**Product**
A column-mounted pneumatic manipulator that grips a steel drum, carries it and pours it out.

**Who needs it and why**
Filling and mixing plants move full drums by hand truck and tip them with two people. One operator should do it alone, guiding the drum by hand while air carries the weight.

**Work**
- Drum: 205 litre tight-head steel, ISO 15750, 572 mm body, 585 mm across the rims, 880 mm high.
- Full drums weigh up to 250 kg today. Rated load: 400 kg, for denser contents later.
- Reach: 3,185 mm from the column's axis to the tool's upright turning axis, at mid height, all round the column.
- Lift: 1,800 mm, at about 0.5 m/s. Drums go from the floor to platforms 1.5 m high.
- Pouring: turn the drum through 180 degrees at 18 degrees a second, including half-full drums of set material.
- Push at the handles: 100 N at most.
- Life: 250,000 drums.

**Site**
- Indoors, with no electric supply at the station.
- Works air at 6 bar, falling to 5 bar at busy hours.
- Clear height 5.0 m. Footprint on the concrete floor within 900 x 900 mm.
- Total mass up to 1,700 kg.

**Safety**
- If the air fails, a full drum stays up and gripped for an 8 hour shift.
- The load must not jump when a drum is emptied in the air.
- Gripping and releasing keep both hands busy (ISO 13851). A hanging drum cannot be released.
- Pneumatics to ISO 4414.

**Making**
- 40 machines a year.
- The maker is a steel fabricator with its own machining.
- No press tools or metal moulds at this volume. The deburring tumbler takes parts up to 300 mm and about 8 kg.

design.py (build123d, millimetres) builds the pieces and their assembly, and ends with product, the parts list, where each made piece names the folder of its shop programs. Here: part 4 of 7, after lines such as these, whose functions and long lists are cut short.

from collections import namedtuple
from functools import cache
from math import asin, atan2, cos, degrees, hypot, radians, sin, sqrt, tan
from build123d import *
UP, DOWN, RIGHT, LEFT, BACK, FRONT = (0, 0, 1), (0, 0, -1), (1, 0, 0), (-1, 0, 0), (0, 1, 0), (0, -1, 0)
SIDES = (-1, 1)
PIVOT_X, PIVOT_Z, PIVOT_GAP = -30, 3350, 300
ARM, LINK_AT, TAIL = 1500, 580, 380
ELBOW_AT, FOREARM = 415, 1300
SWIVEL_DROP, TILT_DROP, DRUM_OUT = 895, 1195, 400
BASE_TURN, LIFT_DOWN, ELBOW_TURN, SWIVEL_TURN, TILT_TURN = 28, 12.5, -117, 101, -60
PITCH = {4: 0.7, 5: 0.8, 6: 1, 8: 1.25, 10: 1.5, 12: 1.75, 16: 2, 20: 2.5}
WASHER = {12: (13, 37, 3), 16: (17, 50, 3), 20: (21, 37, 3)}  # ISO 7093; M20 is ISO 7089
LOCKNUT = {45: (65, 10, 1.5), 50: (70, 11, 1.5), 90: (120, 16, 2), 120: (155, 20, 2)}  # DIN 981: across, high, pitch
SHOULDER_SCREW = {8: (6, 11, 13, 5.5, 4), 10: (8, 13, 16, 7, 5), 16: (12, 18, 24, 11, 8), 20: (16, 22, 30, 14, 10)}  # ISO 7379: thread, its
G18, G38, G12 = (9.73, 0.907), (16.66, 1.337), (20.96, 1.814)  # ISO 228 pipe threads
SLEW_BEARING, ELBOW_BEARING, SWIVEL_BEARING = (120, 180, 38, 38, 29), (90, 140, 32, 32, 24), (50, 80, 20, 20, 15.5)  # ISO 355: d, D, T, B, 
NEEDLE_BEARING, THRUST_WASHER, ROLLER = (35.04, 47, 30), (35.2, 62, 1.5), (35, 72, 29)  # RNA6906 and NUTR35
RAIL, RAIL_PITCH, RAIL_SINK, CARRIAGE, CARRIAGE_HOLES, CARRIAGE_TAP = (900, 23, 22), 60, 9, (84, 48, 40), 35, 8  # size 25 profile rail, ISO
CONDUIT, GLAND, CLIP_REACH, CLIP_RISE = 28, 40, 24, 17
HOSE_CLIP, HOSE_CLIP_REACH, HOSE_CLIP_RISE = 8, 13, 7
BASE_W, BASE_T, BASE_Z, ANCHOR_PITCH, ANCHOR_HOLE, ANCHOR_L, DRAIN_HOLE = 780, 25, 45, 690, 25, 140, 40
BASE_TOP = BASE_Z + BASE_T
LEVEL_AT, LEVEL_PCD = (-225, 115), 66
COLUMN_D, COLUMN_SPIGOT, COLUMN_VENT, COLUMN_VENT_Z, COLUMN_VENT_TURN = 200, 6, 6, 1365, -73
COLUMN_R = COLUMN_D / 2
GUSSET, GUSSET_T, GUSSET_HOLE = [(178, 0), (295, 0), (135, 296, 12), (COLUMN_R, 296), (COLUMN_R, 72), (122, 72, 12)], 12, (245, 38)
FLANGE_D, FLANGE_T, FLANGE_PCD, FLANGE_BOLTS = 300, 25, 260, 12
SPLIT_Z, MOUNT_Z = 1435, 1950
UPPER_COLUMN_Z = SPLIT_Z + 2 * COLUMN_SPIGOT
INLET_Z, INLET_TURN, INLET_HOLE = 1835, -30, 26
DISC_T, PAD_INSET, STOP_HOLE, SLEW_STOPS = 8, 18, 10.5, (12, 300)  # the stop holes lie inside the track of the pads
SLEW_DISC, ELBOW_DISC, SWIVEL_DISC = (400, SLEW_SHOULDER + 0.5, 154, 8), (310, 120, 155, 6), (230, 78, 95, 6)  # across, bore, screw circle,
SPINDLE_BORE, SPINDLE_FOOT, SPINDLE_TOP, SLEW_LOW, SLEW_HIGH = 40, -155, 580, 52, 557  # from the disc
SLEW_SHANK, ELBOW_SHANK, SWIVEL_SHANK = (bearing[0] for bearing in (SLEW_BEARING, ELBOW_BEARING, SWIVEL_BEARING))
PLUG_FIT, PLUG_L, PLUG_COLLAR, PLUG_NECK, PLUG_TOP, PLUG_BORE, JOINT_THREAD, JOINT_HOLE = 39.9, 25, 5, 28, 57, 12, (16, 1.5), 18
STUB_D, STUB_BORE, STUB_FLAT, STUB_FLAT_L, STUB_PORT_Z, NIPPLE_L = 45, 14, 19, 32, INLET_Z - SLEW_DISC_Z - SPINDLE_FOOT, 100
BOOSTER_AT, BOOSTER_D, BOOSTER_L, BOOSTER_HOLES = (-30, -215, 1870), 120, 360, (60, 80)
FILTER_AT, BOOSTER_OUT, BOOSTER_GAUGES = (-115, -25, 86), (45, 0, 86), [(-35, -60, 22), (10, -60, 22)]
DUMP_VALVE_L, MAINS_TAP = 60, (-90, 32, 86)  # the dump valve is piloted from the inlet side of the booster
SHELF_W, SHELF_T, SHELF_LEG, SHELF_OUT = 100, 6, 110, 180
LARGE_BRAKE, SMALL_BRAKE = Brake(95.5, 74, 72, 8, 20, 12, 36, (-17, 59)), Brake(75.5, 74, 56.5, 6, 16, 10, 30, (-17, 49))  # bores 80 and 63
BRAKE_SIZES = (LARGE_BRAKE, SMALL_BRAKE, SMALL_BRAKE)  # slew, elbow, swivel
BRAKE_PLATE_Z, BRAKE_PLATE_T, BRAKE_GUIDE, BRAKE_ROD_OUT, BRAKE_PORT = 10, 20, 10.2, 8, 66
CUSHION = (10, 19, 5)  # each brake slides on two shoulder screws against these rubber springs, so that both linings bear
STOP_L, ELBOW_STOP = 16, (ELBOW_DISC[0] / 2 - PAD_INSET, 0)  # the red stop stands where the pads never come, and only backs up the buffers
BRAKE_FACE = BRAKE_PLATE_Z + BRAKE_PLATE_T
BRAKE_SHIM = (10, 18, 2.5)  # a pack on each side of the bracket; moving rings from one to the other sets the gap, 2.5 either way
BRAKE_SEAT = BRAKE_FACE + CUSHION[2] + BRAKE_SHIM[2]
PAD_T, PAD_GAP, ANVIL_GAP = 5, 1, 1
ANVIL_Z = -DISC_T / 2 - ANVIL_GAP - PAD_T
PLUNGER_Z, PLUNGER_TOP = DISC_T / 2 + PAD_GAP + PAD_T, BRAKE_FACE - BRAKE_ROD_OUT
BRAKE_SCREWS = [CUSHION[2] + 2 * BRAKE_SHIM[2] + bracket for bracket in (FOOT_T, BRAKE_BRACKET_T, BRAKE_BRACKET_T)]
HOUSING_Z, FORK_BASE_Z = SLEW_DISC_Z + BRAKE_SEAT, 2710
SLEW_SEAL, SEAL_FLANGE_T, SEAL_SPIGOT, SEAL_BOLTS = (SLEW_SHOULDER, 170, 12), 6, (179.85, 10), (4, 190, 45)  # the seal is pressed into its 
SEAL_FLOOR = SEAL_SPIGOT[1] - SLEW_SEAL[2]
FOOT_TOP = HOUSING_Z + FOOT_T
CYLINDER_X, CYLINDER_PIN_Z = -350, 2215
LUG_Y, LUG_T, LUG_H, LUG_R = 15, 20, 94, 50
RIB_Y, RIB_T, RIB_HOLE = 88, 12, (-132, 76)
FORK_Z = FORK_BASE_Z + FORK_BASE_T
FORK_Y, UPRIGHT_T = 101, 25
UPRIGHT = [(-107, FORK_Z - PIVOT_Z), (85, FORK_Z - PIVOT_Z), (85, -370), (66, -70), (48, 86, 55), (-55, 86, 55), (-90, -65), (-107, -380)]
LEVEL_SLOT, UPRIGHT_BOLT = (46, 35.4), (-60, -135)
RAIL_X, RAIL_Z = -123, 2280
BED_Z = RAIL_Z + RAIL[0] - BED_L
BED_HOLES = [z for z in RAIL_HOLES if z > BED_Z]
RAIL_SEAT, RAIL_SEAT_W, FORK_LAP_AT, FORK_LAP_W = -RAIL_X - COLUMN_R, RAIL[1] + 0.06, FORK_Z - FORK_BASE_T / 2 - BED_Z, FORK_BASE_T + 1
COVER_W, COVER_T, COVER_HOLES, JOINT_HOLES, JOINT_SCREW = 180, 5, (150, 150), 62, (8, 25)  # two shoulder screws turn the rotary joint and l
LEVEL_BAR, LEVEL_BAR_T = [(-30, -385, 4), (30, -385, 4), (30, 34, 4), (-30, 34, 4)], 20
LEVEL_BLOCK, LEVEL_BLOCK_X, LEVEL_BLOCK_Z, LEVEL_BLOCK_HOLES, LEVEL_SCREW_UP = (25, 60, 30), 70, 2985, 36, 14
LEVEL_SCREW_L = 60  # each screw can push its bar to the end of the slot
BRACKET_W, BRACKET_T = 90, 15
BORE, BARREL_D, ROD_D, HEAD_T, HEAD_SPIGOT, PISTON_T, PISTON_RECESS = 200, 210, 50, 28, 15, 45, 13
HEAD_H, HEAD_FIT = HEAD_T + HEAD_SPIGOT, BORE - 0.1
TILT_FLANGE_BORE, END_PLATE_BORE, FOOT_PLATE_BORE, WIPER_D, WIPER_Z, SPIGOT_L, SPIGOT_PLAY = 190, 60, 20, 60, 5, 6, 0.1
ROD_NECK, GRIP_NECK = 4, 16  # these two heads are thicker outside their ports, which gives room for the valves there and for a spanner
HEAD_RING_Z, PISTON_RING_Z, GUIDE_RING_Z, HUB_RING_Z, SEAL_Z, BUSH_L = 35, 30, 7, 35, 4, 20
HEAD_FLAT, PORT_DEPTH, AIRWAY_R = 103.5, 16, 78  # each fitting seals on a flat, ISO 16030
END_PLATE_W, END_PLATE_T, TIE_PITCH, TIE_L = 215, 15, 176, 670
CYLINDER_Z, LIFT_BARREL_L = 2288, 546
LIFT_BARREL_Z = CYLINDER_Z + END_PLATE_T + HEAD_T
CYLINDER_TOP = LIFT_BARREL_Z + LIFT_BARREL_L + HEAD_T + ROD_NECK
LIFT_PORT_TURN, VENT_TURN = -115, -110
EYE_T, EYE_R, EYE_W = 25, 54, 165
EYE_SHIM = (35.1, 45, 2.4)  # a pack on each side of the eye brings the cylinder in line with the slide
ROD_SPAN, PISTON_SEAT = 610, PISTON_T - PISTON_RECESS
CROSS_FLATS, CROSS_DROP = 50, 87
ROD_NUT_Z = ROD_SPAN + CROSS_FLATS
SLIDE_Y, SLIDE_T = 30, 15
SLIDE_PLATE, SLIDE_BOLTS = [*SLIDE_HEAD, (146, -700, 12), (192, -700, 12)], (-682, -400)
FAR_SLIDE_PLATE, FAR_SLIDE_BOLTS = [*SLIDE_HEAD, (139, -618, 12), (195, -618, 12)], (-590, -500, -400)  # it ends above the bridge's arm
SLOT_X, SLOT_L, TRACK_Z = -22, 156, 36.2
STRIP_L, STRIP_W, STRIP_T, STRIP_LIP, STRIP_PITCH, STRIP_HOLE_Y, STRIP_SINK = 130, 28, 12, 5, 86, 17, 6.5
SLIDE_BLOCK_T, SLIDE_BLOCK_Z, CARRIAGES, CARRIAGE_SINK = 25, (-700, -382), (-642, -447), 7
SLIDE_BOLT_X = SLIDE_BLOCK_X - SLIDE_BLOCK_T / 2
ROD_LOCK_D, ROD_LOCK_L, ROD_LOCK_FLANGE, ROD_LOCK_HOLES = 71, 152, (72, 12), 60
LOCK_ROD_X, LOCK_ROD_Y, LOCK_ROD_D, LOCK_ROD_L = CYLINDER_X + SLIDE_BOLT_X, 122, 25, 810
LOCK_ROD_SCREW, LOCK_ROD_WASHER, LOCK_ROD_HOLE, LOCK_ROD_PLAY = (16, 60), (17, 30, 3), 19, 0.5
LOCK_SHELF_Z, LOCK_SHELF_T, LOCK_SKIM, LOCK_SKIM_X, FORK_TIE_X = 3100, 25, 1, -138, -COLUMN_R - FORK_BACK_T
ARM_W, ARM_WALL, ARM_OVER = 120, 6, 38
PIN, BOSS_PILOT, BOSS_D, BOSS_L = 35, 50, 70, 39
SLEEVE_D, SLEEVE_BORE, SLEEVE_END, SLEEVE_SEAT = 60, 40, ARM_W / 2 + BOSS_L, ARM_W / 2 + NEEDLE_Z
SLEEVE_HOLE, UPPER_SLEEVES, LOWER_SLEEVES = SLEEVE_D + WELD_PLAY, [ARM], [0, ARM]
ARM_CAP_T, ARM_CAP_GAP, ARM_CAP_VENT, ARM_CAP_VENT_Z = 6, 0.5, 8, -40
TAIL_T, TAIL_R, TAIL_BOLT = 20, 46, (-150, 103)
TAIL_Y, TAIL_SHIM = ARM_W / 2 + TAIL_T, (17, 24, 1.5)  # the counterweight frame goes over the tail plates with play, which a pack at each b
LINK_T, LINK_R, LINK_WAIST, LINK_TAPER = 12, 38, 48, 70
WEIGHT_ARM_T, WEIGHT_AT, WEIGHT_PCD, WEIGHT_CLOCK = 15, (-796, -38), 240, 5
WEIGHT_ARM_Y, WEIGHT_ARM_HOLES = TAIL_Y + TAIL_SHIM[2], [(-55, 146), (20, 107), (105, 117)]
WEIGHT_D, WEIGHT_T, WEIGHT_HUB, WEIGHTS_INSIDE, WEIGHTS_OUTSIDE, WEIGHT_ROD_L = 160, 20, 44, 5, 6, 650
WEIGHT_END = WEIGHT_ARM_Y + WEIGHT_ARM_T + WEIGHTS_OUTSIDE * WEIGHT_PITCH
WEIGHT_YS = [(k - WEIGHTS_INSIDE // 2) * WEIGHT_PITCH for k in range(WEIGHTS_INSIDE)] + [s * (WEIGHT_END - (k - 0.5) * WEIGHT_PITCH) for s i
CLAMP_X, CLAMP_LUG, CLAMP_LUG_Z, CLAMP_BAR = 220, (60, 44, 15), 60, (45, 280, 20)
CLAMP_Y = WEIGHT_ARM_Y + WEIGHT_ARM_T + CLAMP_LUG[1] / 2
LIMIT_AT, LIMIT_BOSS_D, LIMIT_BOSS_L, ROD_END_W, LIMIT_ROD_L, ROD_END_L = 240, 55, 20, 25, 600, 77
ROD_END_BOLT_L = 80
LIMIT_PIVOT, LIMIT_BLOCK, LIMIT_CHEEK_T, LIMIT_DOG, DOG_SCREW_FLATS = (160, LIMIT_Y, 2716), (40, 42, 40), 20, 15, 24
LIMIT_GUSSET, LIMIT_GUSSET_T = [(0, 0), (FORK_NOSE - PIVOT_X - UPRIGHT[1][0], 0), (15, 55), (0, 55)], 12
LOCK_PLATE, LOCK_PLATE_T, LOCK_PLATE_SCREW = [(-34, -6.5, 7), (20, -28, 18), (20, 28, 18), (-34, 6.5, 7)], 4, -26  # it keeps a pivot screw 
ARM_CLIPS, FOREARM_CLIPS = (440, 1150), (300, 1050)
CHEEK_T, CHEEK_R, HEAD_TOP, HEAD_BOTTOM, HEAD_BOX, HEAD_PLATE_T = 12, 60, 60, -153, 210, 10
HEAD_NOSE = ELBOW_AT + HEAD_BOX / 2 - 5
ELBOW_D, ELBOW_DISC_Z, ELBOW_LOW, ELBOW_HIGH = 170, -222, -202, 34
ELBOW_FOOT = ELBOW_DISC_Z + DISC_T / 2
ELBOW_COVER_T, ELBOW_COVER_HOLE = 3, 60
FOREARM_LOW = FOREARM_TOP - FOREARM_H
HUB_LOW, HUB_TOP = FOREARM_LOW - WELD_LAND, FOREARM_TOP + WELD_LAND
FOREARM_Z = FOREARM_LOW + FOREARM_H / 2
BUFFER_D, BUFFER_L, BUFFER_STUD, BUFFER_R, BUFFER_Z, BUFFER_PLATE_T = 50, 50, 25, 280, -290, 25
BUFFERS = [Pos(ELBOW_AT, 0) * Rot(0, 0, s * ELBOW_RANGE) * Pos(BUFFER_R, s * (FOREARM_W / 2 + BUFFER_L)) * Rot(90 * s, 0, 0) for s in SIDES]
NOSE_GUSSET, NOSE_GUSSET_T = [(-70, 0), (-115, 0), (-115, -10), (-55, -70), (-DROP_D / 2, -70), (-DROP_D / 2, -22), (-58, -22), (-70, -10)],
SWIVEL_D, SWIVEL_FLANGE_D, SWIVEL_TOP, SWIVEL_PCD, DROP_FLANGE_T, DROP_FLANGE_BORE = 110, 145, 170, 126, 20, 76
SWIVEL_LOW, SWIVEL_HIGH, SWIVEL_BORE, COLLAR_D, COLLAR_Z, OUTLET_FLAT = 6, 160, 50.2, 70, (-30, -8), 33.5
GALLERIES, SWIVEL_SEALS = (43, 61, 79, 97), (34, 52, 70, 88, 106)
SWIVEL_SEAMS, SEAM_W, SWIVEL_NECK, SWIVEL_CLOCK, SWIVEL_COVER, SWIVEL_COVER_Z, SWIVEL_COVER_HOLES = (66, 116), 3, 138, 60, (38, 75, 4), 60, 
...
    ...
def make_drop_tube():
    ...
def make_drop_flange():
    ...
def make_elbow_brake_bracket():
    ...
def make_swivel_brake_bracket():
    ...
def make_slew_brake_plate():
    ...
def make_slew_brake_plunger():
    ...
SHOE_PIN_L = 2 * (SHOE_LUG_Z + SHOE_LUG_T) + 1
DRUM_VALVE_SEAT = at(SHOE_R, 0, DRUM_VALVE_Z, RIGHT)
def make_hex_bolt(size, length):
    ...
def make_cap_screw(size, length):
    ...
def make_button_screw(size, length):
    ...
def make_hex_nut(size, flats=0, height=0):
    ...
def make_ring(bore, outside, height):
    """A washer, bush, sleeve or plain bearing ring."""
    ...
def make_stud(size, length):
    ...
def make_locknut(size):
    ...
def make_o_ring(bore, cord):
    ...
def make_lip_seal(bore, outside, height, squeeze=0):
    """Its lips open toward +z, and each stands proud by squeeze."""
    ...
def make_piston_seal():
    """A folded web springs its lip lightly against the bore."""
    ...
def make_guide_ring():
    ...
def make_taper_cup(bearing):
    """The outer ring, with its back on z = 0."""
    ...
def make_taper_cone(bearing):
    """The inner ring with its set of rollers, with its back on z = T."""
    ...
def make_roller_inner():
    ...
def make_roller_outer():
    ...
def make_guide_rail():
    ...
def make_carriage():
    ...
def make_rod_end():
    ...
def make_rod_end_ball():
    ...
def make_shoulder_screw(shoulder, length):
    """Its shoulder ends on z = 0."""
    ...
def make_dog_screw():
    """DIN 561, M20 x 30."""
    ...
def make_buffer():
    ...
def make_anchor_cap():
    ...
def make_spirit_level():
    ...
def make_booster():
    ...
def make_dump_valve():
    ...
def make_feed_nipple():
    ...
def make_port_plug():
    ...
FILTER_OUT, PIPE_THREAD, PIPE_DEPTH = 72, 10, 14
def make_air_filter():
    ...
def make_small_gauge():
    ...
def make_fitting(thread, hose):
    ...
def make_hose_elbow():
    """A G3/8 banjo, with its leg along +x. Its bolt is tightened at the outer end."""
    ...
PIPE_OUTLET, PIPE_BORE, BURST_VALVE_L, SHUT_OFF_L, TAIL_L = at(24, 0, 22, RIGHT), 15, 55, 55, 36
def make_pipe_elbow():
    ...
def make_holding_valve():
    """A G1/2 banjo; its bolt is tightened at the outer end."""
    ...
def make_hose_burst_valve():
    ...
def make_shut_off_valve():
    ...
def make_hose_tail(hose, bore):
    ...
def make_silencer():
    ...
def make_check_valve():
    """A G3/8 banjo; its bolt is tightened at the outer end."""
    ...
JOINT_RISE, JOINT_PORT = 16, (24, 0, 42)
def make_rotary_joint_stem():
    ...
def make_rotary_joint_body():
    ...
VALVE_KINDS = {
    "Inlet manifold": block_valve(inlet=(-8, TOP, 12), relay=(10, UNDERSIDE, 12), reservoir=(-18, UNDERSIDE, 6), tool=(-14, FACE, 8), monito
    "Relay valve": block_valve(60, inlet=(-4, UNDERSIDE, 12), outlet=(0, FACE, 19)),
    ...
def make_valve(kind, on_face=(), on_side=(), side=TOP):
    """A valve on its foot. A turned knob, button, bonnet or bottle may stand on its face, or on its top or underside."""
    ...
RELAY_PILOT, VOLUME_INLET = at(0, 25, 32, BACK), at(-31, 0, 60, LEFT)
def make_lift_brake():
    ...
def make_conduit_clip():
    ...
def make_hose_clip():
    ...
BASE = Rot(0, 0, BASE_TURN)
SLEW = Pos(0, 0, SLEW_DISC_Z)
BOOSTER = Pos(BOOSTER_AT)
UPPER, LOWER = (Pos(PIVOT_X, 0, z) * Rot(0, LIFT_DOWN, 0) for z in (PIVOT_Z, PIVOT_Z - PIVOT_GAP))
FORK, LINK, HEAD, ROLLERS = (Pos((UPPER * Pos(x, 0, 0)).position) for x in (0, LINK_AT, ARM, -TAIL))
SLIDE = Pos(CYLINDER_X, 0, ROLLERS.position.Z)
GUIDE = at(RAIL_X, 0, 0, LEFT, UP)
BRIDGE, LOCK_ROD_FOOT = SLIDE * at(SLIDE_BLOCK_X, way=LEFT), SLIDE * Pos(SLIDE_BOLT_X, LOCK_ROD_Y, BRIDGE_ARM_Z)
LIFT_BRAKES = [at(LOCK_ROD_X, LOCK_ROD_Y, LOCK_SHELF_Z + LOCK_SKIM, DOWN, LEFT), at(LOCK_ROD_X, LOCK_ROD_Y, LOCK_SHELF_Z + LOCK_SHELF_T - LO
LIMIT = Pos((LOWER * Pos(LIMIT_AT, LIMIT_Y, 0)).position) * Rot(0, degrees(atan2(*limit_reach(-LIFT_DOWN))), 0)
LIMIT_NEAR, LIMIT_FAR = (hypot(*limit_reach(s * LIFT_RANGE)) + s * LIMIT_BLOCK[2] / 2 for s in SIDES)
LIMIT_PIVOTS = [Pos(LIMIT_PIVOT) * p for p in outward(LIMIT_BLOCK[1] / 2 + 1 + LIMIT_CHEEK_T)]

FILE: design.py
ELBOW = HEAD * Pos(ELBOW_AT, 0, 0)
FORE = ELBOW * Rot(0, 0, ELBOW_TURN)
SWIVEL = FORE * Pos(FOREARM, 0, -SWIVEL_DROP)
SWIVEL_BODY = SWIVEL * Rot(0, 0, SWIVEL_CLOCK)
TOOL = SWIVEL * Rot(0, 0, SWIVEL_TURN)
TILT = TOOL * at(z=-TILT_DROP, way=RIGHT)
ROTOR = TILT * Rot(0, 0, TILT_TURN)
REDUCER = TILT * Pos(0, 0, REDUCER_X)
MOTOR = REDUCER * at(-REDUCER_HALF, WORM_UP, 0, LEFT)
GRIPPER = TOOL * Pos(-DRUM_OUT, 0, -TILT_DROP) * Rot(TILT_TURN, 0, 0)
JAWS = [GRIPPER, GRIPPER * Rot(180, 0, 0)]
SHOES = [jaw * Rot(0, 0, turn) for jaw in JAWS for turn in SHOE_TURNS]
BRAKES = [SLEW * at(0, PAD_INSET - SLEW_DISC[0] / 2, 0, UP, FRONT), FORE * at(PAD_INSET - ELBOW_DISC[0] / 2, 0, ELBOW_DISC_Z, DOWN, LEFT), TOOL * at(SWIVEL_DISC[0] / 2 - PAD_INSET, 0, 0, DOWN)]
BRAKE_EARS = [brake * Pos(size.ear[0], s * size.ear[1], BRAKE_FACE) for brake, size in zip(BRAKES, BRAKE_SIZES) for s in SIDES]
BRAKE_SHIMS = [ear * Pos(0, 0, z) for k, ear in enumerate(BRAKE_EARS) for z in (CUSHION[2], BRAKE_SCREWS[k // 2] - BRAKE_SHIM[2])]
PISTONS = [SLIDE * Pos(0, 0, -CROSS_DROP - CROSS_FLATS / 2 - ROD_SPAN), ROTOR * at(z=GRIP_PISTON_X, way=DOWN)]
ROD_HEADS = [Pos(CYLINDER_X, 0, CYLINDER_TOP - ROD_NECK) * Rot(0, 0, LIFT_PORT_TURN) * at(way=DOWN), TILT * Pos(0, 0, GRIP_HEAD_X) * Rot(0, 0, 90 + GRIP_PORT_TURN)]
END_HEADS = [Pos(CYLINDER_X, 0, CYLINDER_Z + END_PLATE_T) * Rot(0, 0, VENT_TURN), TILT * Rot(0, 0, 90 + GRIP_PORT_TURN) * at(z=GRIP_BACK, way=DOWN)]
HEAD_PORT = at(HEAD_FLAT, 0, HEAD_T / 2, RIGHT, UP)
MAIN_BOX, TOOL_BOX = at(*MAIN_CABINET_AT, BACK, LEFT), TOOL * at(*TOOL_CABINET_AT, FRONT)
CABINETS = [(MAIN_BOX, MAIN_CABINET, 0), (TOOL_BOX, TOOL_CABINET, TOOL_CABINET_OFF)]
HINGES = [box * Pos(-size[0] / 2 - 6, s * HINGE_Y, size[2] - DOOR_DEPTH + DOOR_GAP / 2) for box, size, _ in CABINETS for s in SIDES]
LOCKS = [box * Pos(size[0] / 2 - LOCK_IN, 0, size[2] - SHEET) for box, size, _ in CABINETS]
DIALS = [TOOL_BOX * Pos(*p, TOOL_CABINET[2]) for p in GAUGES]
DRIVE_BOX = TOOL * Pos(0, 0, -TILT_DROP) * at(*MOTOR_BOX_AT, RIGHT, DOWN)
HANDLE_BOX = TOOL * at(*VALVE_BOX_AT, RIGHT)
VALVE_RAILS = [box * Pos(0, y, wall) for box, rows, wall in ((MAIN_BOX, MAIN_ROWS, SHEET), (TOOL_BOX, TOOL_ROWS, SHEET), (HANDLE_BOX, VALVE_BOX_ROWS, VALVE_BOX_T)) for y in rows]
ON_RAILS = [  # the valves on each rail, with their places in pitches from its middle
    {"Brake valve-1": -3, "Free timer-1": -0.5, "Load sensor-1": 1.5, "Shuttle valve-1": 3.5},
    {"Reservoir-1": -3, "Inlet manifold-1": 0, "Relay valve-1": 3},
    {"Bleed valve-1": -0.5, "Pilot monitor-1": 1.5, "Start timer-1": 3.5},
    {"Manifold-1": -3, "Pressure regulator-1": 0, "Pressure regulator-2": 3},
    {"Threshold valve-1": -3, "Grip valve-1": 0, "Tilt valve-1": 3},
    {"Release timer-1": -2.5, "Balance dial regulator-1": 0, "Precision regulator-1": 2.5},
    {"Two-hand control-2": -3.5, "Swivel reservoir-1": -1.5, "Two-hand control-1": 0.5, "Load valve-1": 2.5},
    {"Lock valve-1": -3.5, "Distributor-1": -1, "Shuttle valve-2": 1.5, "Shuttle valve-3": 3.5}]
VALVES = {copy: rail * Pos(k * VALVE_PITCH, 0, VALVE_RAIL[2]) for rail, row in zip(VALVE_RAILS, ON_RAILS) for copy, k in row.items()}
KIND_OF = {copy: VALVE_KINDS[copy[:-2]] for copy in VALVES}
PILOT_VOLUME = VALVES["Relay valve-1"] * RELAY_PILOT
BOX_RAILS = {"Main": (1, 3), "Tool": (4, 5), "Handle": (6, 8)}
PANEL = HANDLE_BOX * at(0, -PANEL_DROP, VALVE_BOX[2] + 2 * SHEET, DOWN, LEFT)
STATIONS = [TOOL * at(STATION_AT[0], s * STATION_AT[1], STATION_AT[2], LEFT) for s in SIDES]
BUTTONS = [station * at(0, y, SHEET, DOWN) for station in STATIONS for y in STATION_BUTTONS]
LEVERS, SWITCHES = [station * at(0, STATION_LEVER, SHEET, DOWN) for station in STATIONS], [PANEL * at(*p, SHEET, DOWN) for p in SELECTORS]
RELEASES = [TOOL * at(GRIP_AT[0] - GRIP_D / 2 - BUTTON_PLATE_T, s * GRIP_AT[1], RELEASE_Z, LEFT, (0, -s, 0)) for s in SIDES]
LIDDED = [(DRIVE_BOX, MOTOR_BOX, LID_LIP), *[(station, STATION, STATION_LIP) for station in STATIONS], (HANDLE_BOX, VALVE_BOX, LID_LIP)]
LID_SCREWS = [box * at(s * (size[0] / 2 + SHEET), k * (size[1] / 2 - 20), size[2] - lip + 6, (s, 0, 0)) for box, size, lip in LIDDED for s in SIDES for k in SIDES]
ANCHORS = [BASE * Pos(*p) for p in corners_of(ANCHOR_PITCH, ANCHOR_PITCH)]
NEEDLES = [arm * side for arm in (UPPER, LOWER) for x in (0, LINK_AT, ARM) for side in outward(SLEEVE_SEAT, x)]
BOSSES = [arm * side for arm, x in ((UPPER, 0), (UPPER, LINK_AT), (LOWER, LINK_AT)) for side in outward(ARM_W / 2, x)]
SLEEVES = [arm * upright(0, x) for arm, xs in ((UPPER, UPPER_SLEEVES), (LOWER, LOWER_SLEEVES)) for x in xs]
ARM_CAPS = [arm * at(x, 0, -ARM_CAP_GAP, way) for arm in (UPPER, LOWER) for x, way in ((-ARM_OVER, RIGHT), (ARM + ARM_OVER, LEFT))]  # each stands on the tube's floor and is welded all round
ARM_PINS = [(frame * Pos(0, 0, z), y) for frame, y in ((FORK, FORK_PIN_Y), (LINK, HEAD_PIN_Y), (HEAD, HEAD_PIN_Y)) for z in (0, -PIVOT_GAP)]
PIN_ENDS = [frame * end for frame, y in [*ARM_PINS, (ROLLERS, TAIL_Y), (Pos(CYLINDER_X, 0, CYLINDER_PIN_Z), CYLINDER_PIN_Y)] for end in outward(y)]
JAW_PINS = [(JAW_PIVOT, 2 * (CARRIER_Z + CARRIER_T)), (SHOE_PINS[0], SHOE_PIN_L), (SHOE_PINS[1], GRIP_PIN_L), ((YOKE_X, -YOKE_PIN_Y), GRIP_PIN_L)]
SMALL_PIN_ENDS = [*[SLIDE * end for end in outward(SLIDE_Y + SLIDE_T, z=-CROSS_DROP)], *[TOOL * end for end in outward(OUTRIGGER_Y, z=TRIM_Z)],
                  *[jaw * at(*p, s * length / 2, (0, 0, s)) for p, length in JAW_PINS for jaw in JAWS for s in SIDES]]
STRIPS = [SLIDE * side * Rot(0, 0, turn) * Pos(0, TRACK_Z) for side in outward(SLIDE_Y + SLIDE_T, SLOT_X) for turn in (0, 180)]
LEVELLERS = [side for s in SIDES for side in outward(FORK_Y + UPRIGHT_T, PIVOT_X + s * LEVEL_BLOCK_X, LEVEL_BLOCK_Z)]
LEVEL_SCREWS = [at(PIVOT_X, k * (FORK_Y + UPRIGHT_T + LEVEL_SCREW_UP), LEVEL_BLOCK_Z, (s, 0, 0), UP) for s in SIDES for k in SIDES]
CLIPS = [UPPER * at(x, 0, -ARM_W / 2, DOWN) for x in ARM_CLIPS] + [FORE * at(x, 0, FOREARM_LOW, DOWN) for x in FOREARM_CLIPS]
HOSE_CLIPS = [MAIN_BOX * at(*CABINET_CLIP, 0, DOWN, BACK), TILT * at(*TILT_CLIP, TILT_BACK, UP, LEFT), GRIPPER * at(CARRIER_X, TILT_CLIP[1], TILT_CLIP[0], LEFT, DOWN)]
SLEW_COVER, ROTARY_JOINT = Pos(0, 0, FORK_Z + COVER_T), SLEW * Pos(0, 0, SPINDLE_TOP + PLUG_TOP + JOINT_RISE)
DRUM_VALVE, RATING = GRIPPER * DRUM_VALVE_SEAT, MAIN_BOX * Pos(0, RATING_Y, MAIN_CABINET[2])


def on_end(box, size, side, spot):
    """A place on a box's top (side 1) or floor (side -1) that faces out."""
    return box * at(spot[0], side * size[1] / 2, spot[1], (0, side, 0))


GLANDS = [(on_end(MAIN_BOX, MAIN_CABINET, 1, MAIN_GLAND), SHEET), *[(on_end(TOOL_BOX, TOOL_CABINET, s, p), SHEET) for s, p in zip((1, -1), TOOL_GLANDS)],
          *[(on_end(HANDLE_BOX, VALVE_BOX, s, (x, 36)), VALVE_BOX_T) for s, xs in ((1, VALVE_BOX_GLANDS[::2]), (-1, VALVE_BOX_GLANDS)) for x in xs],
          *[(on_end(station, STATION, -1, (0, 65)), SHEET) for station in STATIONS]]

GROMMETS = [*[on_end(MAIN_BOX, MAIN_CABINET, 1, p) * at(way=DOWN) for p in MAIN_INLETS], *[MAIN_BOX * Pos(*p) for p in (MAIN_GROMMET, HOLDING_OUTLET)],
            on_end(TOOL_BOX, TOOL_CABINET, 1, TOOL_OUTLET) * at(way=DOWN), *[on_end(TOOL_BOX, TOOL_CABINET, -1, p) * at(way=DOWN) for p in TOOL_GROMMETS],
            *[DRIVE_BOX * at(MOTOR_BOX[0] / 2, *p, LEFT) for p in MOTOR_GROMMETS]]
BLIND_GROMMET, LOWERING = on_end(DRIVE_BOX, MOTOR_BOX, -1, MOTOR_BOX_VENT) * at(way=DOWN), on_end(MAIN_BOX, MAIN_CABINET, -1, LOWERING_AT) * Pos(0, 0, -SHEET)
OPTION_SCREWS = [on_end(TOOL_BOX, TOOL_CABINET, 1, p) for p in TOOL_TOP_SCREWS] + [TOOL_BOX * at(TOOL_CABINET[0] / 2, *p, RIGHT) for p in TOOL_SIDE_SCREWS]
SMALL_FITTINGS = [*[brake * at(0, size.side / 2, BRAKE_FACE + BRAKE_PORT, BACK) for brake, size in zip(BRAKES, BRAKE_SIZES)], *[SWIVEL_BODY * at(0, PORT_FLAT, z, BACK) for z in GALLERIES],
                  *[TOOL * Rot(0, 0, turn) * at(OUTLET_FLAT, 0, OUTLET_Z, RIGHT) for turn in DUCT_TURNS], *[MOTOR * Pos(*p, MOTOR_L) for p in circle_of(2, MOTOR_PORTS, 90)]]
DUMP_VALVE, STUB = BOOSTER * at(*BOOSTER_OUT, RIGHT), SLEW * Pos(0, 0, SPINDLE_FOOT) * Rot(0, 0, INLET_TURN)
LARGE_FITTINGS = [DUMP_VALVE * Pos(0, 0, DUMP_VALVE_L), ROTARY_JOINT * at(*JOINT_PORT, RIGHT), STUB * STUB_PORT * Pos(0, 0, NIPPLE_L)]
PIPE_ELBOW, HOLDING_VALVE = BOOSTER * Pos(FILTER_AT) * at(-32, -FILTER_OUT, 0, LEFT, DOWN), ROD_HEADS[0] * HEAD_PORT
SHUT_OFF, BURST_VALVE = PIPE_ELBOW * PIPE_OUTLET, HOLDING_VALVE * PIPE_OUTLET


# ---- Words for the product's description

def one(*pieces):
    return [f"{piece}-1" for piece in pieces]


def some(piece, *numbers):
    return [f"{piece}-{n}" for n in numbers]


def run(piece, first, last, step=1):
    return some(piece, *range(first, last + 1, step))


def lot(piece, size, k):
    """The kth set of size copies, counted from 1."""
    return run(piece, size * (k - 1) + 1, size * k)


def point(frame, x=0, y=0, z=0):
    return [round(v, 3) for v in (frame * Pos(x, y, z)).position]


def heading(frame, way=UP):
    return [round(v, 7) for v in ((frame * Pos(way)).position - frame.position).normalized()]


def joined(how, copy, others):
    return [[copy, other, how] for other in others]


def paired(how, copies, others):
    return [[a, b, how] for a, b in zip(copies, others)]


def put(copies, way=UP, travel=80, frame=Location()):
    return {"put": [copies] if isinstance(copies, str) else copies, "from": heading(frame, way), "travel": travel}


def put_along(copies, frame, *moves):
    return {"put": copies, "path": [[round(v, 4) for v in (frame * Pos(move)).position - frame.position] for move in moves]}


def put_each(piece, places, first=1, travel=60):
    """Each copy comes along its own z axis."""
    return [put(f"{piece}-{k}", UP, travel, place) for k, place in enumerate(places, first)]


def group(name, first, *steps):
    return {"group": name, "steps": [{"put": [first] if isinstance(first, str) else first}, *steps]}


def pin_ends(first, last, size="", places=PIN_ENDS):
    return [put(f"{piece}{size}-{k}", UP, 45, places[k - 1]) for k in range(first, last + 1) for piece in ("End washer", "End bolt")]


def small_pin_ends(first, last):
    return pin_ends(first, last, " small", SMALL_PIN_ENDS)


def glands(first, last):
    return [put(f"{piece}-{k}", way, 20, GLANDS[k - 1][0]) for k in range(first, last + 1) for piece, way in (("Conduit gland", UP), ("Gland nut", DOWN))]


def of_brake(k, part, count=1):
    """The copies of a part of the kth brake; the first brake is the large one."""
    return lot(f"Slew brake {part}", count, 1) if k == 1 else lot(f"Brake {part}", count, k - 1)


def brake_steps(k, bolts):
    frame, (moving, fixed) = BRAKES[k - 1], of_brake(k, "lining", 2)
    return [group(f"brake {k}", of_brake(k, "cylinder") + of_brake(k, "rod"),
                  put(of_brake(k, "plunger"), DOWN, 50, frame), put(moving, DOWN, 30, frame), put(of_brake(k, "plate"), DOWN, 60, frame),
                  put(of_brake(k, "cylinder screw", 4), UP, 110, frame), put(f"Push-in fitting-{k}", BACK, 40, frame)),
            group(f"caliper {k}", f"Brake caliper-{k}", put(fixed, UP, 50, frame)),
            put_along([f"@brake {k}"], frame, (200, 0, 0)), put(f"Brake cushion-{2 * k - 1}", FRONT, 40, frame), put(f"Brake cushion-{2 * k}", BACK, 40, frame),
            put(lot("Brake shim", 2, 2 * k - 1), FRONT, 40, frame), put(lot("Brake shim", 2, 2 * k), BACK, 40, frame),
            put(bolts, UP, 60, frame), put(f"@caliper {k}", RIGHT, 150, frame), put(lot("Caliper screw", 2, k), DOWN, 70, frame)]


def joint(name, kind, on, moves, frame, way=UP, **more):
    return {"name": name, "type": kind, "on": on, "moves": moves, "at": point(frame), "axis": heading(frame, way), **more}


def thread(male, size, pitch, start, end):
    return {"male": male, "d": size, "pitch": pitch, "from": list(start), "to": list(end)}


def axial(male, size, pitch, start, end):
    return thread(male, size, pitch, (0, 0, start), (0, 0, end))


def tapped(size, pitch, depth, *places):
    return [thread(False, size, pitch, point(place), point(place, z=-depth)) for place in places]


def made(material, finish, *pieces, **more):
    return {piece: {"folder": piece.lower().replace(" ", "_"), "material": material, "finish": finish, **more} for piece in pieces}


def bought(name, material, finish, grams, *threads, **more):
    return {"bought": name, "material": material, "finish": finish, "grams": grams, **({"threads": list(threads)} if threads else {}), **more}


def locknut(size, grams):
    return bought(f"self-locking bearing locknut M{size}x{LOCKNUT[size][2]}", "steel", "zinc steel", grams, axial(False, size, LOCKNUT[size][2], 0, LOCKNUT[size][1]))


def shoulder_screw(shoulder, length, grams):
    size, threaded, *_ = SHOULDER_SCREW[shoulder]
    return bought(f"shoulder screw ISO 7379 {shoulder} x {length}, M{size}, 12.9, with thread lock", "steel", "blackened steel", grams, axial(True, size, PITCH[size], 0, -threaded))


def each(places, piece):
    return [place * piece for place in places]


def valves(kind, **knobs):
    return each([VALVES[copy] for copy in sorted(VALVES) if copy[:-2] == kind], make_valve(kind, **knobs))


def rails_in(box):
    return run("Valve rail", *BOX_RAILS[box])


def valves_in(box):
    first, last = BOX_RAILS[box]
    return [copy for row in ON_RAILS[first - 1:last] for copy in row]


def valve_screws_in(box):
    return [screw for k, copy in enumerate(VALVES, 1) if copy in valves_in(box) for screw in lot("Valve screw", 2, k)]


if __name__ == "__main__":
    assembly = Compound(children=[
        BASE * Pos(0, 0, BASE_Z) * make_base_plate(),  # Base plate-1
        *each([a * Pos(0, 0, ANCHOR_L) for a in ANCHORS], make_stud(20, ANCHOR_L)),  # Anchor stud
        *each([a * p for p in (at(z=BASE_Z, way=DOWN), at(z=BASE_TOP)) for a in ANCHORS], make_ring(*WASHER[20])),  # Anchor washer
        *each([a * p for p in (at(z=BASE_Z - 3, way=DOWN), at(z=BASE_TOP + 3)) for a in ANCHORS], make_hex_nut(20)),  # Anchor nut
        *each([a * Pos(0, 0, BASE_TOP + 21) for a in ANCHORS], make_anchor_cap()),  # Anchor cap
        BASE * Pos(*LEVEL_AT, BASE_TOP) * make_spirit_level(),  # Spirit level-1
        *each([BASE * Pos(LEVEL_AT) * Pos(*p, BASE_TOP + 8) for p in circle_of(3, LEVEL_PCD)], make_cap_screw(5, 16)),  # Level screw
        *each([BASE * Rot(0, 0, 45 + 90 * k) * upright(GUSSET_T / 2, z=BASE_TOP) for k in range(4)], make_gusset()),  # Gusset
        Pos(0, 0, BASE_TOP) * Rot(0, 0, COLUMN_VENT_TURN) * make_lower_column(),  # Lower column-1
        Pos(0, 0, UPPER_COLUMN_Z) * Rot(0, 0, INLET_TURN) * make_upper_column(),  # Upper column-1
        *each([BASE * Pos(0, 0, z) for z in (SPLIT_Z - FLANGE_T, SPLIT_Z, MOUNT_Z - FLANGE_T)], make_column_flange()),  # Column flange
        BASE * Pos(0, 0, MOUNT_Z) * make_mounting_flange(),  # Mounting flange-1
        *each([BASE * Pos(*p, SPLIT_Z + FLANGE_T) for p in FLANGE_HOLES], make_hex_bolt(16, 70)),  # Flange bolt
        *each([BASE * Pos(*p, MOUNT_Z + FLANGE_T) for p in FLANGE_HOLES], make_hex_bolt(16, 70)),  # Mounting bolt
        *each([BASE * at(*p, SPLIT_Z - FLANGE_T, DOWN) for p in FLANGE_HOLES], make_hex_nut(16)),  # Flange nut
        *each([BASE * at(*p, MOUNT_Z - FLANGE_T, DOWN) for p in FLANGE_HOLES], make_hex_nut(16)),  # Mounting nut
        SLEW * make_slew_neck(),  # Slew neck-1
        SLEW * make_slew_spindle(),  # Slew spindle-1
        SLEW * Pos(0, 0, SPINDLE_TOP) * make_spindle_plug(),  # Spindle plug-1
        STUB * make_feed_stub(),  # Feed stub-1
        STUB * STUB_PORT * make_feed_nipple(),  # Feed nipple-1
        SLEW * Pos(0, 0, -DISC_T / 2) * make_slew_disc(),  # Slew disc-1
        *each([SLEW * Pos(*p, DISC_T / 2) for p in circle_of(6, SLEW_DISC[2])], make_cap_screw(8, 20)),  # Slew disc screw
        *each([SLEW * at(z=SLEW_LOW + SLEW_BEARING[2], way=DOWN), SLEW * at(z=SLEW_HIGH - SLEW_BEARING[2])], make_taper_cone(SLEW_BEARING)),  # Slew bearing inner ring
        *each([SLEW * at(z=SLEW_LOW + SLEW_BEARING[2], way=DOWN), SLEW * at(z=SLEW_HIGH - SLEW_BEARING[2])], make_taper_cup(SLEW_BEARING)),  # Slew bearing outer ring
        Pos(0, 0, HOUSING_Z + SEAL_FLOOR) * make_lip_seal(*SLEW_SEAL),  # Slew seal-1
        Pos(0, 0, HOUSING_Z) * make_seal_carrier(),  # Seal carrier-1
        *each([at(*p, HOUSING_Z - SEAL_FLANGE_T, DOWN) for p in circle_of(*SEAL_BOLTS)], make_hex_bolt(5, 16)),  # Seal carrier bolt
        SLEW * Pos(0, 0, SLEW_HIGH) * make_locknut(SLEW_SHANK),  # Slew locknut-1
        SLEW * Pos(0, 0, SPINDLE_TOP + PLUG_TOP) * make_rotary_joint_stem(),  # Rotary joint stem-1
        ROTARY_JOINT * make_rotary_joint_body(),  # Rotary joint body-1
        *each([SLEW_COVER * Pos(*p) for p in circle_of(2, JOINT_HOLES, 90)], make_shoulder_screw(*JOINT_SCREW)),  # Rotary joint screw
        at(BOOSTER_AT[0], -COLUMN_R, BOOSTER_AT[2] - BOOSTER_D / 2, UP, FRONT) * make_booster_shelf(),  # Booster shelf-1
        BOOSTER * make_booster(),  # Pressure booster-1
        *each([BOOSTER * at(*p, -BOOSTER_D / 2 - SHELF_T, DOWN) for p in corners_of(*BOOSTER_HOLES)], make_cap_screw(8, 20)),  # Booster screw
        *each([BOOSTER * at(*p, FRONT) for p in BOOSTER_GAUGES], make_small_gauge()),  # Booster gauge
        BOOSTER * Pos(FILTER_AT) * make_air_filter(),  # Air filter-1
        DUMP_VALVE * make_dump_valve(),  # Dump valve-1
        PIPE_ELBOW * make_pipe_elbow(),  # Pipe elbow-1
        HOLDING_VALVE * make_holding_valve(),  # Holding valve-1
        SHUT_OFF * make_shut_off_valve(),  # Shut-off valve-1
        SHUT_OFF * Pos(0, 0, SHUT_OFF_L) * make_hose_tail(16, 8),  # Supply hose tail-1
        BURST_VALVE * make_hose_burst_valve(),  # Hose-burst valve-1
        BURST_VALVE * Pos(0, 0, BURST_VALVE_L) * make_hose_tail(19, 10),  # Balance hose tail-1
        END_HEADS[1] * HEAD_PORT * make_hose_elbow(),  # Hose elbow-1
        *each(LARGE_FITTINGS, make_fitting(G38[0], 12)),  # Supply fitting
        *each(SMALL_FITTINGS, make_fitting(G18[0], 8)),  # Push-in fitting

        Pos(0, 0, HOUSING_Z) * make_slew_housing(),  # Slew housing-1
        Pos(0, 0, HOUSING_Z) * make_fork_foot(),  # Fork foot-1
        *each(both_sides(LUG_Y, LUG_T, z=FOOT_TOP), make_cylinder_lug()),  # Cylinder lug
        *each(both_sides(RIB_Y, RIB_T, z=FOOT_TOP), make_foot_rib()),  # Foot rib
        Pos(0, 0, FORK_BASE_Z) * make_fork_base(),  # Fork base-1
        *each([FORK * p for p in both_sides(FORK_Y, UPRIGHT_T)], make_fork_upright()),  # Fork upright
        *each([FORK * p for p in outward(FORK_Y + UPRIGHT_T, *UPRIGHT_BOLT)], make_hex_bolt(10, 20)),  # Upright bolt
        GUIDE * Pos(BED_Z, 0, -RAIL_SEAT) * make_fork_back(),  # Fork back-1
        *each([Pos(0, 0, MAIN_CABINET_AT[2] + (s * CABINET_HOLES[1] - BRACKET_T) / 2) for s in SIDES], make_cabinet_bracket()),  # Cabinet bracket
        *each([Pos(LIMIT_PIVOT) * p for p in both_sides(LIMIT_BLOCK[1] / 2 + 1, LIMIT_CHEEK_T)], make_limit_cheek()),  # Limit cheek
        upright(LIMIT_GUSSET_T - FORK_Y - UPRIGHT_T, PIVOT_X + UPRIGHT[1][0], FORK_Z) * make_limit_gusset(),  # Limit gusset-1
        Pos(0, 0, FORK_Z) * make_slew_cover(),  # Slew cover-1
        *each([SLEW_COVER * Pos(*p) for p in corners_of(*COVER_HOLES)], make_cap_screw(6, 16)),  # Cover screw
        *each([FORK * p for p in both_sides(FORK_Y + UPRIGHT_T, LEVEL_BAR_T)], make_levelling_bar()),  # Levelling bar
        *each(LEVELLERS, make_levelling_block()),  # Levelling block
        *each([b * Pos(0, s * LEVEL_BLOCK_HOLES / 2, LEVEL_BLOCK[2]) for b in LEVELLERS for s in SIDES], make_hex_bolt(10, 50)),  # Levelling block bolt
        *each([p * Pos(0, 0, LEVEL_BAR[1][0] + LEVEL_SCREW_L) for p in LEVEL_SCREWS], make_hex_bolt(12, LEVEL_SCREW_L)),  # Levelling screw
        *each([p * at(z=LEVEL_BLOCK_X - LEVEL_BLOCK[0] / 2, way=DOWN) for p in LEVEL_SCREWS], make_hex_nut(12)),  # Levelling nut
        GUIDE * Pos(RAIL_Z, 0, 0) * make_guide_rail(),  # Guide rail-1
        *each([GUIDE * Pos(z, 0, RAIL[2] - RAIL_SINK) for z in BED_HOLES], make_cap_screw(6, 25)),  # Rail screw

        Pos(CYLINDER_X, 0, CYLINDER_Z) * make_cylinder_foot_plate(),  # Cylinder foot plate-1
        upright(EYE_T / 2, CYLINDER_X, CYLINDER_PIN_Z) * make_cylinder_eye(),  # Cylinder eye-1
        upright(0, CYLINDER_X, CYLINDER_PIN_Z) * make_cylinder_pin(),  # Cylinder pin-1
        *each(outward(EYE_T / 2, CYLINDER_X, CYLINDER_PIN_Z), make_ring(*EYE_SHIM)),  # Eye shim
        END_HEADS[0] * make_blind_head(),  # Blind head-1
        END_HEADS[1] * make_shaft_head(),  # Shaft head-1
        END_HEADS[1] * at(0, -BARREL_D / 2, HEAD_T / 2, FRONT) * make_port_plug(),  # Port plug-1
        ROD_HEADS[0] * make_rod_head(),  # Rod head-1
        ROD_HEADS[1] * make_grip_head(),  # Grip head-1
        *each([h * Pos(0, 0, HEAD_RING_Z) for h in ROD_HEADS + END_HEADS], make_o_ring(195, 3)),  # Head O-ring
        *each([h * Pos(0, 0, SEAL_Z) for h in ROD_HEADS], make_lip_seal(ROD_D, 60, 8, 0.4)),  # Rod seal
        *each([h * Pos(0, 0, HEAD_H - BUSH_L) for h in ROD_HEADS], make_ring(50.06, 55, BUSH_L)),  # Rod bush
        END_HEADS[1] * Pos(0, 0, SEAL_Z) * make_lip_seal(PIN, 45, 8, 0.4),  # Shaft seal-1
        END_HEADS[0] * HEAD_PORT * make_silencer(),  # Silencer-1
        ROD_HEADS[1] * HEAD_PORT * make_check_valve(),  # Piloted check valve-1
        Pos(CYLINDER_X, 0, LIFT_BARREL_Z) * make_lift_barrel(),  # Lift barrel-1
        Pos(CYLINDER_X, 0, CYLINDER_TOP) * make_cylinder_top_plate(),  # Cylinder top plate-1
        Pos(CYLINDER_X, 0, CYLINDER_TOP + WIPER_Z) * make_lip_seal(ROD_D, WIPER_D, 10),  # Rod wiper-1
        *each([Pos(CYLINDER_X + x, y, CYLINDER_Z + TIE_L - 16) for x, y in corners_of(TIE_PITCH, TIE_PITCH)], make_stud(12, TIE_L)),  # Lift tie rod
        *each([at(CYLINDER_X + x, y, z, way) for z, way in ((CYLINDER_Z, DOWN), (CYLINDER_TOP + END_PLATE_T, UP)) for x, y in corners_of(TIE_PITCH, TIE_PITCH)], make_hex_nut(12)),  # Lift tie nut
        *each([p * Pos(0, 0, -PISTON_T) for p in PISTONS], make_piston()),  # Piston
        *each([p * Pos(0, 0, PISTON_RING_Z - PISTON_T) for p in PISTONS], make_piston_seal()),  # Piston seal
        *each([p * Pos(0, 0, GUIDE_RING_Z + 0.1 - PISTON_T) for p in PISTONS], make_guide_ring()),  # Piston guide ring
        *each([p * Pos(0, 0, HUB_RING_Z - PISTON_T) for p in PISTONS], make_o_ring(44, 2.5)),  # Piston hub O-ring
        *each([p * at(z=-PISTON_SEAT, way=DOWN) for p in PISTONS] + [PISTONS[1] * Pos(0, 0, GRIP_NUT_Z)], make_locknut(45)),  # Rod locknut
        PISTONS[0] * make_lift_rod(),  # Lift rod-1
        PISTONS[0] * Pos(0, 0, ROD_NUT_Z) * make_hex_nut(30, 46, 30),  # Cross spindle locknut-1
        SLIDE * upright(0, z=-CROSS_DROP) * make_cross_spindle(),  # Cross spindle-1
        SLIDE * upright(-SLIDE_Y) * make_slide_plate(),  # Slide plate-1
        SLIDE * upright(SLIDE_Y + SLIDE_T) * make_far_slide_plate(),  # Far slide plate-1
        *each(STRIPS, make_wear_strip()),  # Wear strip
        *each([p * Pos(s * STRIP_PITCH / 2, STRIP_HOLE_Y, STRIP_T - STRIP_SINK) for p in STRIPS for s in SIDES], make_cap_screw(6, 16)),  # Strip screw
        BRIDGE * make_slide_bridge(),  # Slide bridge-1
        *each([SLIDE * outward(SLIDE_Y + SLIDE_T, SLIDE_BOLT_X, z)[k] for k, bolts in enumerate((SLIDE_BOLTS, FAR_SLIDE_BOLTS)) for z in bolts], make_hex_bolt(12, 30)),  # Slide bolt
        *each([GUIDE * Pos(SLIDE.position.Z + z, 0, 0) for z in CARRIAGES], make_carriage()),  # Guide carriage
        *each([BRIDGE * Pos(x, c + y, SLIDE_BLOCK_T - CARRIAGE_SINK) for c in CARRIAGES for x, y in corners_of(CARRIAGE_HOLES, CARRIAGE_HOLES)], make_cap_screw(6, 25)),  # Carriage screw
        Pos(0, 0, LOCK_SHELF_Z) * make_lift_brake_shelf(),  # Lift brake shelf-1
        *each(LIFT_BRAKES, make_lift_brake()),  # Lift brake
        *each([b * Pos(*p, ROD_LOCK_FLANGE[1]) for b in LIFT_BRAKES for p in corners_of(ROD_LOCK_HOLES, ROD_LOCK_HOLES)], make_cap_screw(6, 20)),  # Lift brake screw
        LOCK_ROD_FOOT * make_lift_brake_rod(),  # Lift brake rod-1
        SLIDE * at(SLIDE_BOLT_X, LOCK_ROD_Y, SLIDE_BLOCK_Z[0] - LOCK_ROD_PLAY, DOWN) * make_ring(*LOCK_ROD_WASHER),  # Rod foot washer-1
        LOCK_ROD_FOOT * at(way=DOWN) * make_shoulder_screw(*LOCK_ROD_SCREW),  # Rod foot screw-1

        UPPER * make_upper_arm(),  # Upper arm-1
        LOWER * make_lower_arm(),  # Lower arm-1
        *each(BOSSES, make_arm_boss()),  # Arm boss
        *each(SLEEVES, make_arm_sleeve()),  # Arm sleeve
        *each(ARM_CAPS, make_arm_cap()),  # Arm cap
        *each(NEEDLES, make_ring(*NEEDLE_BEARING)),  # Needle bearing

        *each([pin * p for pin, _ in ARM_PINS for p in outward(ARM_W / 2 + BOSS_L + 0.25)] + [ROLLERS * p for p in outward(ROLLER_Y + ROLLER[2] + 0.25)], make_ring(*THRUST_WASHER)),  # Thrust washer
        *each([p * upright(0) for p, _ in ARM_PINS[:2]], make_fork_pin()),  # Fork pin
        *each([p * upright(0) for p, _ in ARM_PINS[2:]], make_arm_pin()),  # Arm pin
        *each(PIN_ENDS, make_ring(*WASHER[16])),  # End washer
        *each([p * Pos(0, 0, 3) for p in PIN_ENDS], make_hex_bolt(16, 30)),  # End bolt
        *each(SMALL_PIN_ENDS, make_ring(*WASHER[12])),  # End washer small
        *each([p * Pos(0, 0, 3) for p in SMALL_PIN_ENDS], make_hex_bolt(12, 20)),  # End bolt small
        *each([UPPER * p for p in both_sides(ARM_W / 2, TAIL_T)], make_tail_plate()),  # Tail plate
        ROLLERS * upright(0) * make_roller_axle(),  # Roller axle-1
        ROLLERS * upright(ROLLER_Y) * make_roller_spacer(),  # Roller spacer-1
        *each([ROLLERS * p for p in outward(ROLLER_Y)], make_roller_inner()),  # Track roller inner ring
        *each([ROLLERS * p for p in outward(ROLLER_Y)], make_roller_outer()),  # Track roller outer ring
        *each([LINK * p for p in both_sides(FORK_Y, LINK_T)], make_arm_link()),  # Arm link
        *each([UPPER * p for p in both_sides(WEIGHT_ARM_Y, WEIGHT_ARM_T)], make_counterweight_arm()),  # Counterweight arm
        *each([UPPER * p for p in outward(TAIL_Y, *TAIL_BOLT)], make_ring(*TAIL_SHIM)),  # Tail shim
        *each([UPPER * p for p in outward(WEIGHT_ARM_Y + WEIGHT_ARM_T, *TAIL_BOLT)], make_hex_bolt(16, 35)),  # Tail bolt
        *each([UPPER * Pos(CLAMP_X, s * CLAMP_Y, CLAMP_LUG_Z) for s in SIDES], make_clamp_lug()),  # Clamp lug
        UPPER * Pos(CLAMP_X, 0, ARM_W / 2) * make_clamp_saddle(),  # Clamp saddle-1
        UPPER * at(CLAMP_X, 0, -ARM_W / 2, DOWN) * make_clamp_bar(),  # Clamp bar-1
        *each([UPPER * Pos(CLAMP_X, s * CLAMP_Y, CLAMP_LUG_Z + CLAMP_LUG[2]) for s in SIDES], make_hex_bolt(12, 180)),  # Clamp bolt
        *each([UPPER * at(CLAMP_X, s * CLAMP_Y, -ARM_W / 2 - CLAMP_BAR[2], DOWN) for s in SIDES], make_hex_nut(12)),  # Clamp nut
        *each([UPPER * upright(y, *p) for y in WEIGHT_YS for p in WEIGHT_SPOTS], make_counterweight_disc()),  # Counterweight disc
        *each([UPPER * upright(-WEIGHT_ROD_L / 2, *p) for p in WEIGHT_SPOTS], make_stud(20, WEIGHT_ROD_L)),  # Counterweight rod
        *each([UPPER * end for p in WEIGHT_SPOTS for end in outward(WEIGHT_END, *p)], make_hex_nut(20)),  # Counterweight nut
        LOWER * upright(-ARM_W / 2, LIMIT_AT) * make_limit_boss(),  # Limit boss-1
        LOWER * upright(-ARM_W / 2) * make_limit_pad(),  # Limit pad-1
        LIMIT * make_rod_end_ball(),  # Rod end ball-1
        LIMIT * upright(ROD_END_BOLT_L - ROD_END_W / 2) * make_shoulder_screw(20, ROD_END_BOLT_L),  # Rod end bolt-1
        LIMIT * make_rod_end(),  # Rod end-1
        LIMIT * Pos(0, 0, -50) * make_stud(20, LIMIT_ROD_L),  # Limit rod-1
        *each([LIMIT * Pos(0, 0, -z) for z in (ROD_END_L + 18, LIMIT_NEAR - 18, LIMIT_NEAR, LIMIT_FAR + 18, LIMIT_FAR + 36, LIMIT_ROD_L + 15)], make_hex_nut(20)),  # Limit nut
        LIMIT * Pos(0, 0, -hypot(*limit_reach(-LIFT_DOWN))) * make_limit_block(),  # Limit block-1
        *each(LIMIT_PIVOTS, make_dog_screw()),  # Limit pivot screw
        *each(LIMIT_PIVOTS, make_pivot_lock_plate()),  # Pivot lock plate
        *each([p * Pos(LOCK_PLATE_SCREW, 0, LOCK_PLATE_T) for p in LIMIT_PIVOTS], make_hex_bolt(6, 16)),  # Lock plate bolt
        *each(CLIPS, make_conduit_clip()),  # Conduit clip
        *each(HOSE_CLIPS, make_hose_clip()),  # Hose clip
        *each([c * Pos(0, -CLIP_REACH, 2) for c in CLIPS] + [c * Pos(0, -HOSE_CLIP_REACH, 2) for c in HOSE_CLIPS], make_cap_screw(6, 10)),  # Clip screw
        HOSE_CLIPS[0] * at(0, -HOSE_CLIP_REACH, -SHEET, DOWN) * make_hex_nut(6),  # Clip nut-1

        *each([HEAD * p for p in both_sides(FORK_Y, CHEEK_T)], make_head_cheek()),  # Head cheek
        *each([HEAD * Pos(HEAD_NOSE - HEAD_BOX / 2, 0, z) for z in (HEAD_BOTTOM, HEAD_TOP - HEAD_PLATE_T)], make_head_plate()),  # Head plate
        *each([HEAD * at(HEAD_NOSE - x, 0, (HEAD_TOP + HEAD_BOTTOM) / 2, RIGHT) for x in (HEAD_BOX, HEAD_PLATE_T)], make_head_web()),  # Head web
        ELBOW * make_elbow_housing(),  # Elbow housing-1
        ELBOW * Pos(0, 0, HEAD_TOP) * make_elbow_cover(),  # Elbow cover-1
        *each([ELBOW * Pos(*p, HEAD_TOP + ELBOW_COVER_T) for p in circle_of(3, ELBOW_DISC[2])], make_cap_screw(6, 16)),  # Cover screw
        ELBOW * Pos(0, 0, ELBOW_FOOT - DISC_T) * make_elbow_disc(),  # Elbow disc-1
        *each([ELBOW * at(*p, ELBOW_FOOT - DISC_T, DOWN) for p in circle_of(6, ELBOW_DISC[2])] + [SWIVEL * at(*p, -DISC_T / 2, DOWN) for p in circle_of(6, SWIVEL_DISC[2])], make_cap_screw(6, 16)),  # Disc screw
        ELBOW * Pos(*ELBOW_STOP, ELBOW_FOOT) * make_elbow_stop(),  # Elbow stop-1
        ELBOW * at(*ELBOW_STOP, ELBOW_FOOT - DISC_T, DOWN) * make_button_screw(10, 35),  # Stop bolt-1
        ELBOW * Pos(*ELBOW_STOP, ELBOW_FOOT + STOP_L) * make_hex_nut(10),  # Stop nut-1
        HEAD * Pos(0, 0, BUFFER_Z) * make_buffer_plate(),  # Buffer plate-1
        *each([HEAD * Pos(0, 0, BUFFER_Z) * p for p in BUFFERS], make_buffer()),  # Elbow buffer
        *each([ELBOW * at(z=ELBOW_LOW + ELBOW_BEARING[2], way=DOWN), ELBOW * at(z=ELBOW_HIGH - ELBOW_BEARING[2])], make_taper_cup(ELBOW_BEARING)),  # Elbow bearing outer ring
        *each([ELBOW * at(z=ELBOW_LOW + ELBOW_BEARING[2], way=DOWN), ELBOW * at(z=ELBOW_HIGH - ELBOW_BEARING[2])], make_taper_cone(ELBOW_BEARING)),  # Elbow bearing inner ring
        ELBOW * Pos(0, 0, ELBOW_FOOT + 1) * make_lip_seal(100, 140, 12),  # Elbow seal-1
        FORE * Pos(0, 0, ELBOW_HIGH) * make_locknut(90),  # Elbow locknut-1
        FORE * make_elbow_spindle(),  # Elbow spindle-1
        FORE * Pos(0, 0, FOREARM_Z) * make_forearm(),  # Forearm-1
        FORE * Pos(FOREARM, 0, 0) * make_forearm_nose(),  # Forearm nose-1
        FORE * Pos(FOREARM, 0, HUB_TOP) * make_nose_cap(),  # Nose cap-1
        FORE * upright(NOSE_GUSSET_T / 2, FOREARM, FOREARM_LOW) * make_nose_gusset(),  # Nose gusset-1
        SWIVEL * Pos(0, 0, SWIVEL_TOP + DROP_FLANGE_T) * make_drop_tube(),  # Drop tube-1
        SWIVEL * Pos(0, 0, SWIVEL_TOP) * make_drop_flange(),  # Drop flange-1

        BRAKES[1] * Pos(0, 0, BRAKE_SEAT) * make_elbow_brake_bracket(),  # Elbow brake bracket-1
        BRAKES[2] * Pos(0, 0, BRAKE_SEAT) * make_swivel_brake_bracket(),  # Swivel brake bracket-1
        BRAKES[0] * Pos(0, 0, BRAKE_PLATE_Z) * make_slew_brake_plate(),  # Slew brake plate-1
        BRAKES[0] * make_slew_brake_plunger(),  # Slew brake plunger-1
        *each([BRAKES[0] * Pos(0, 0, z) for z in (PLUNGER_Z - PAD_T, ANVIL_Z)], make_ring(6, LARGE_BRAKE.pad - 1, PAD_T)),  # Slew brake lining
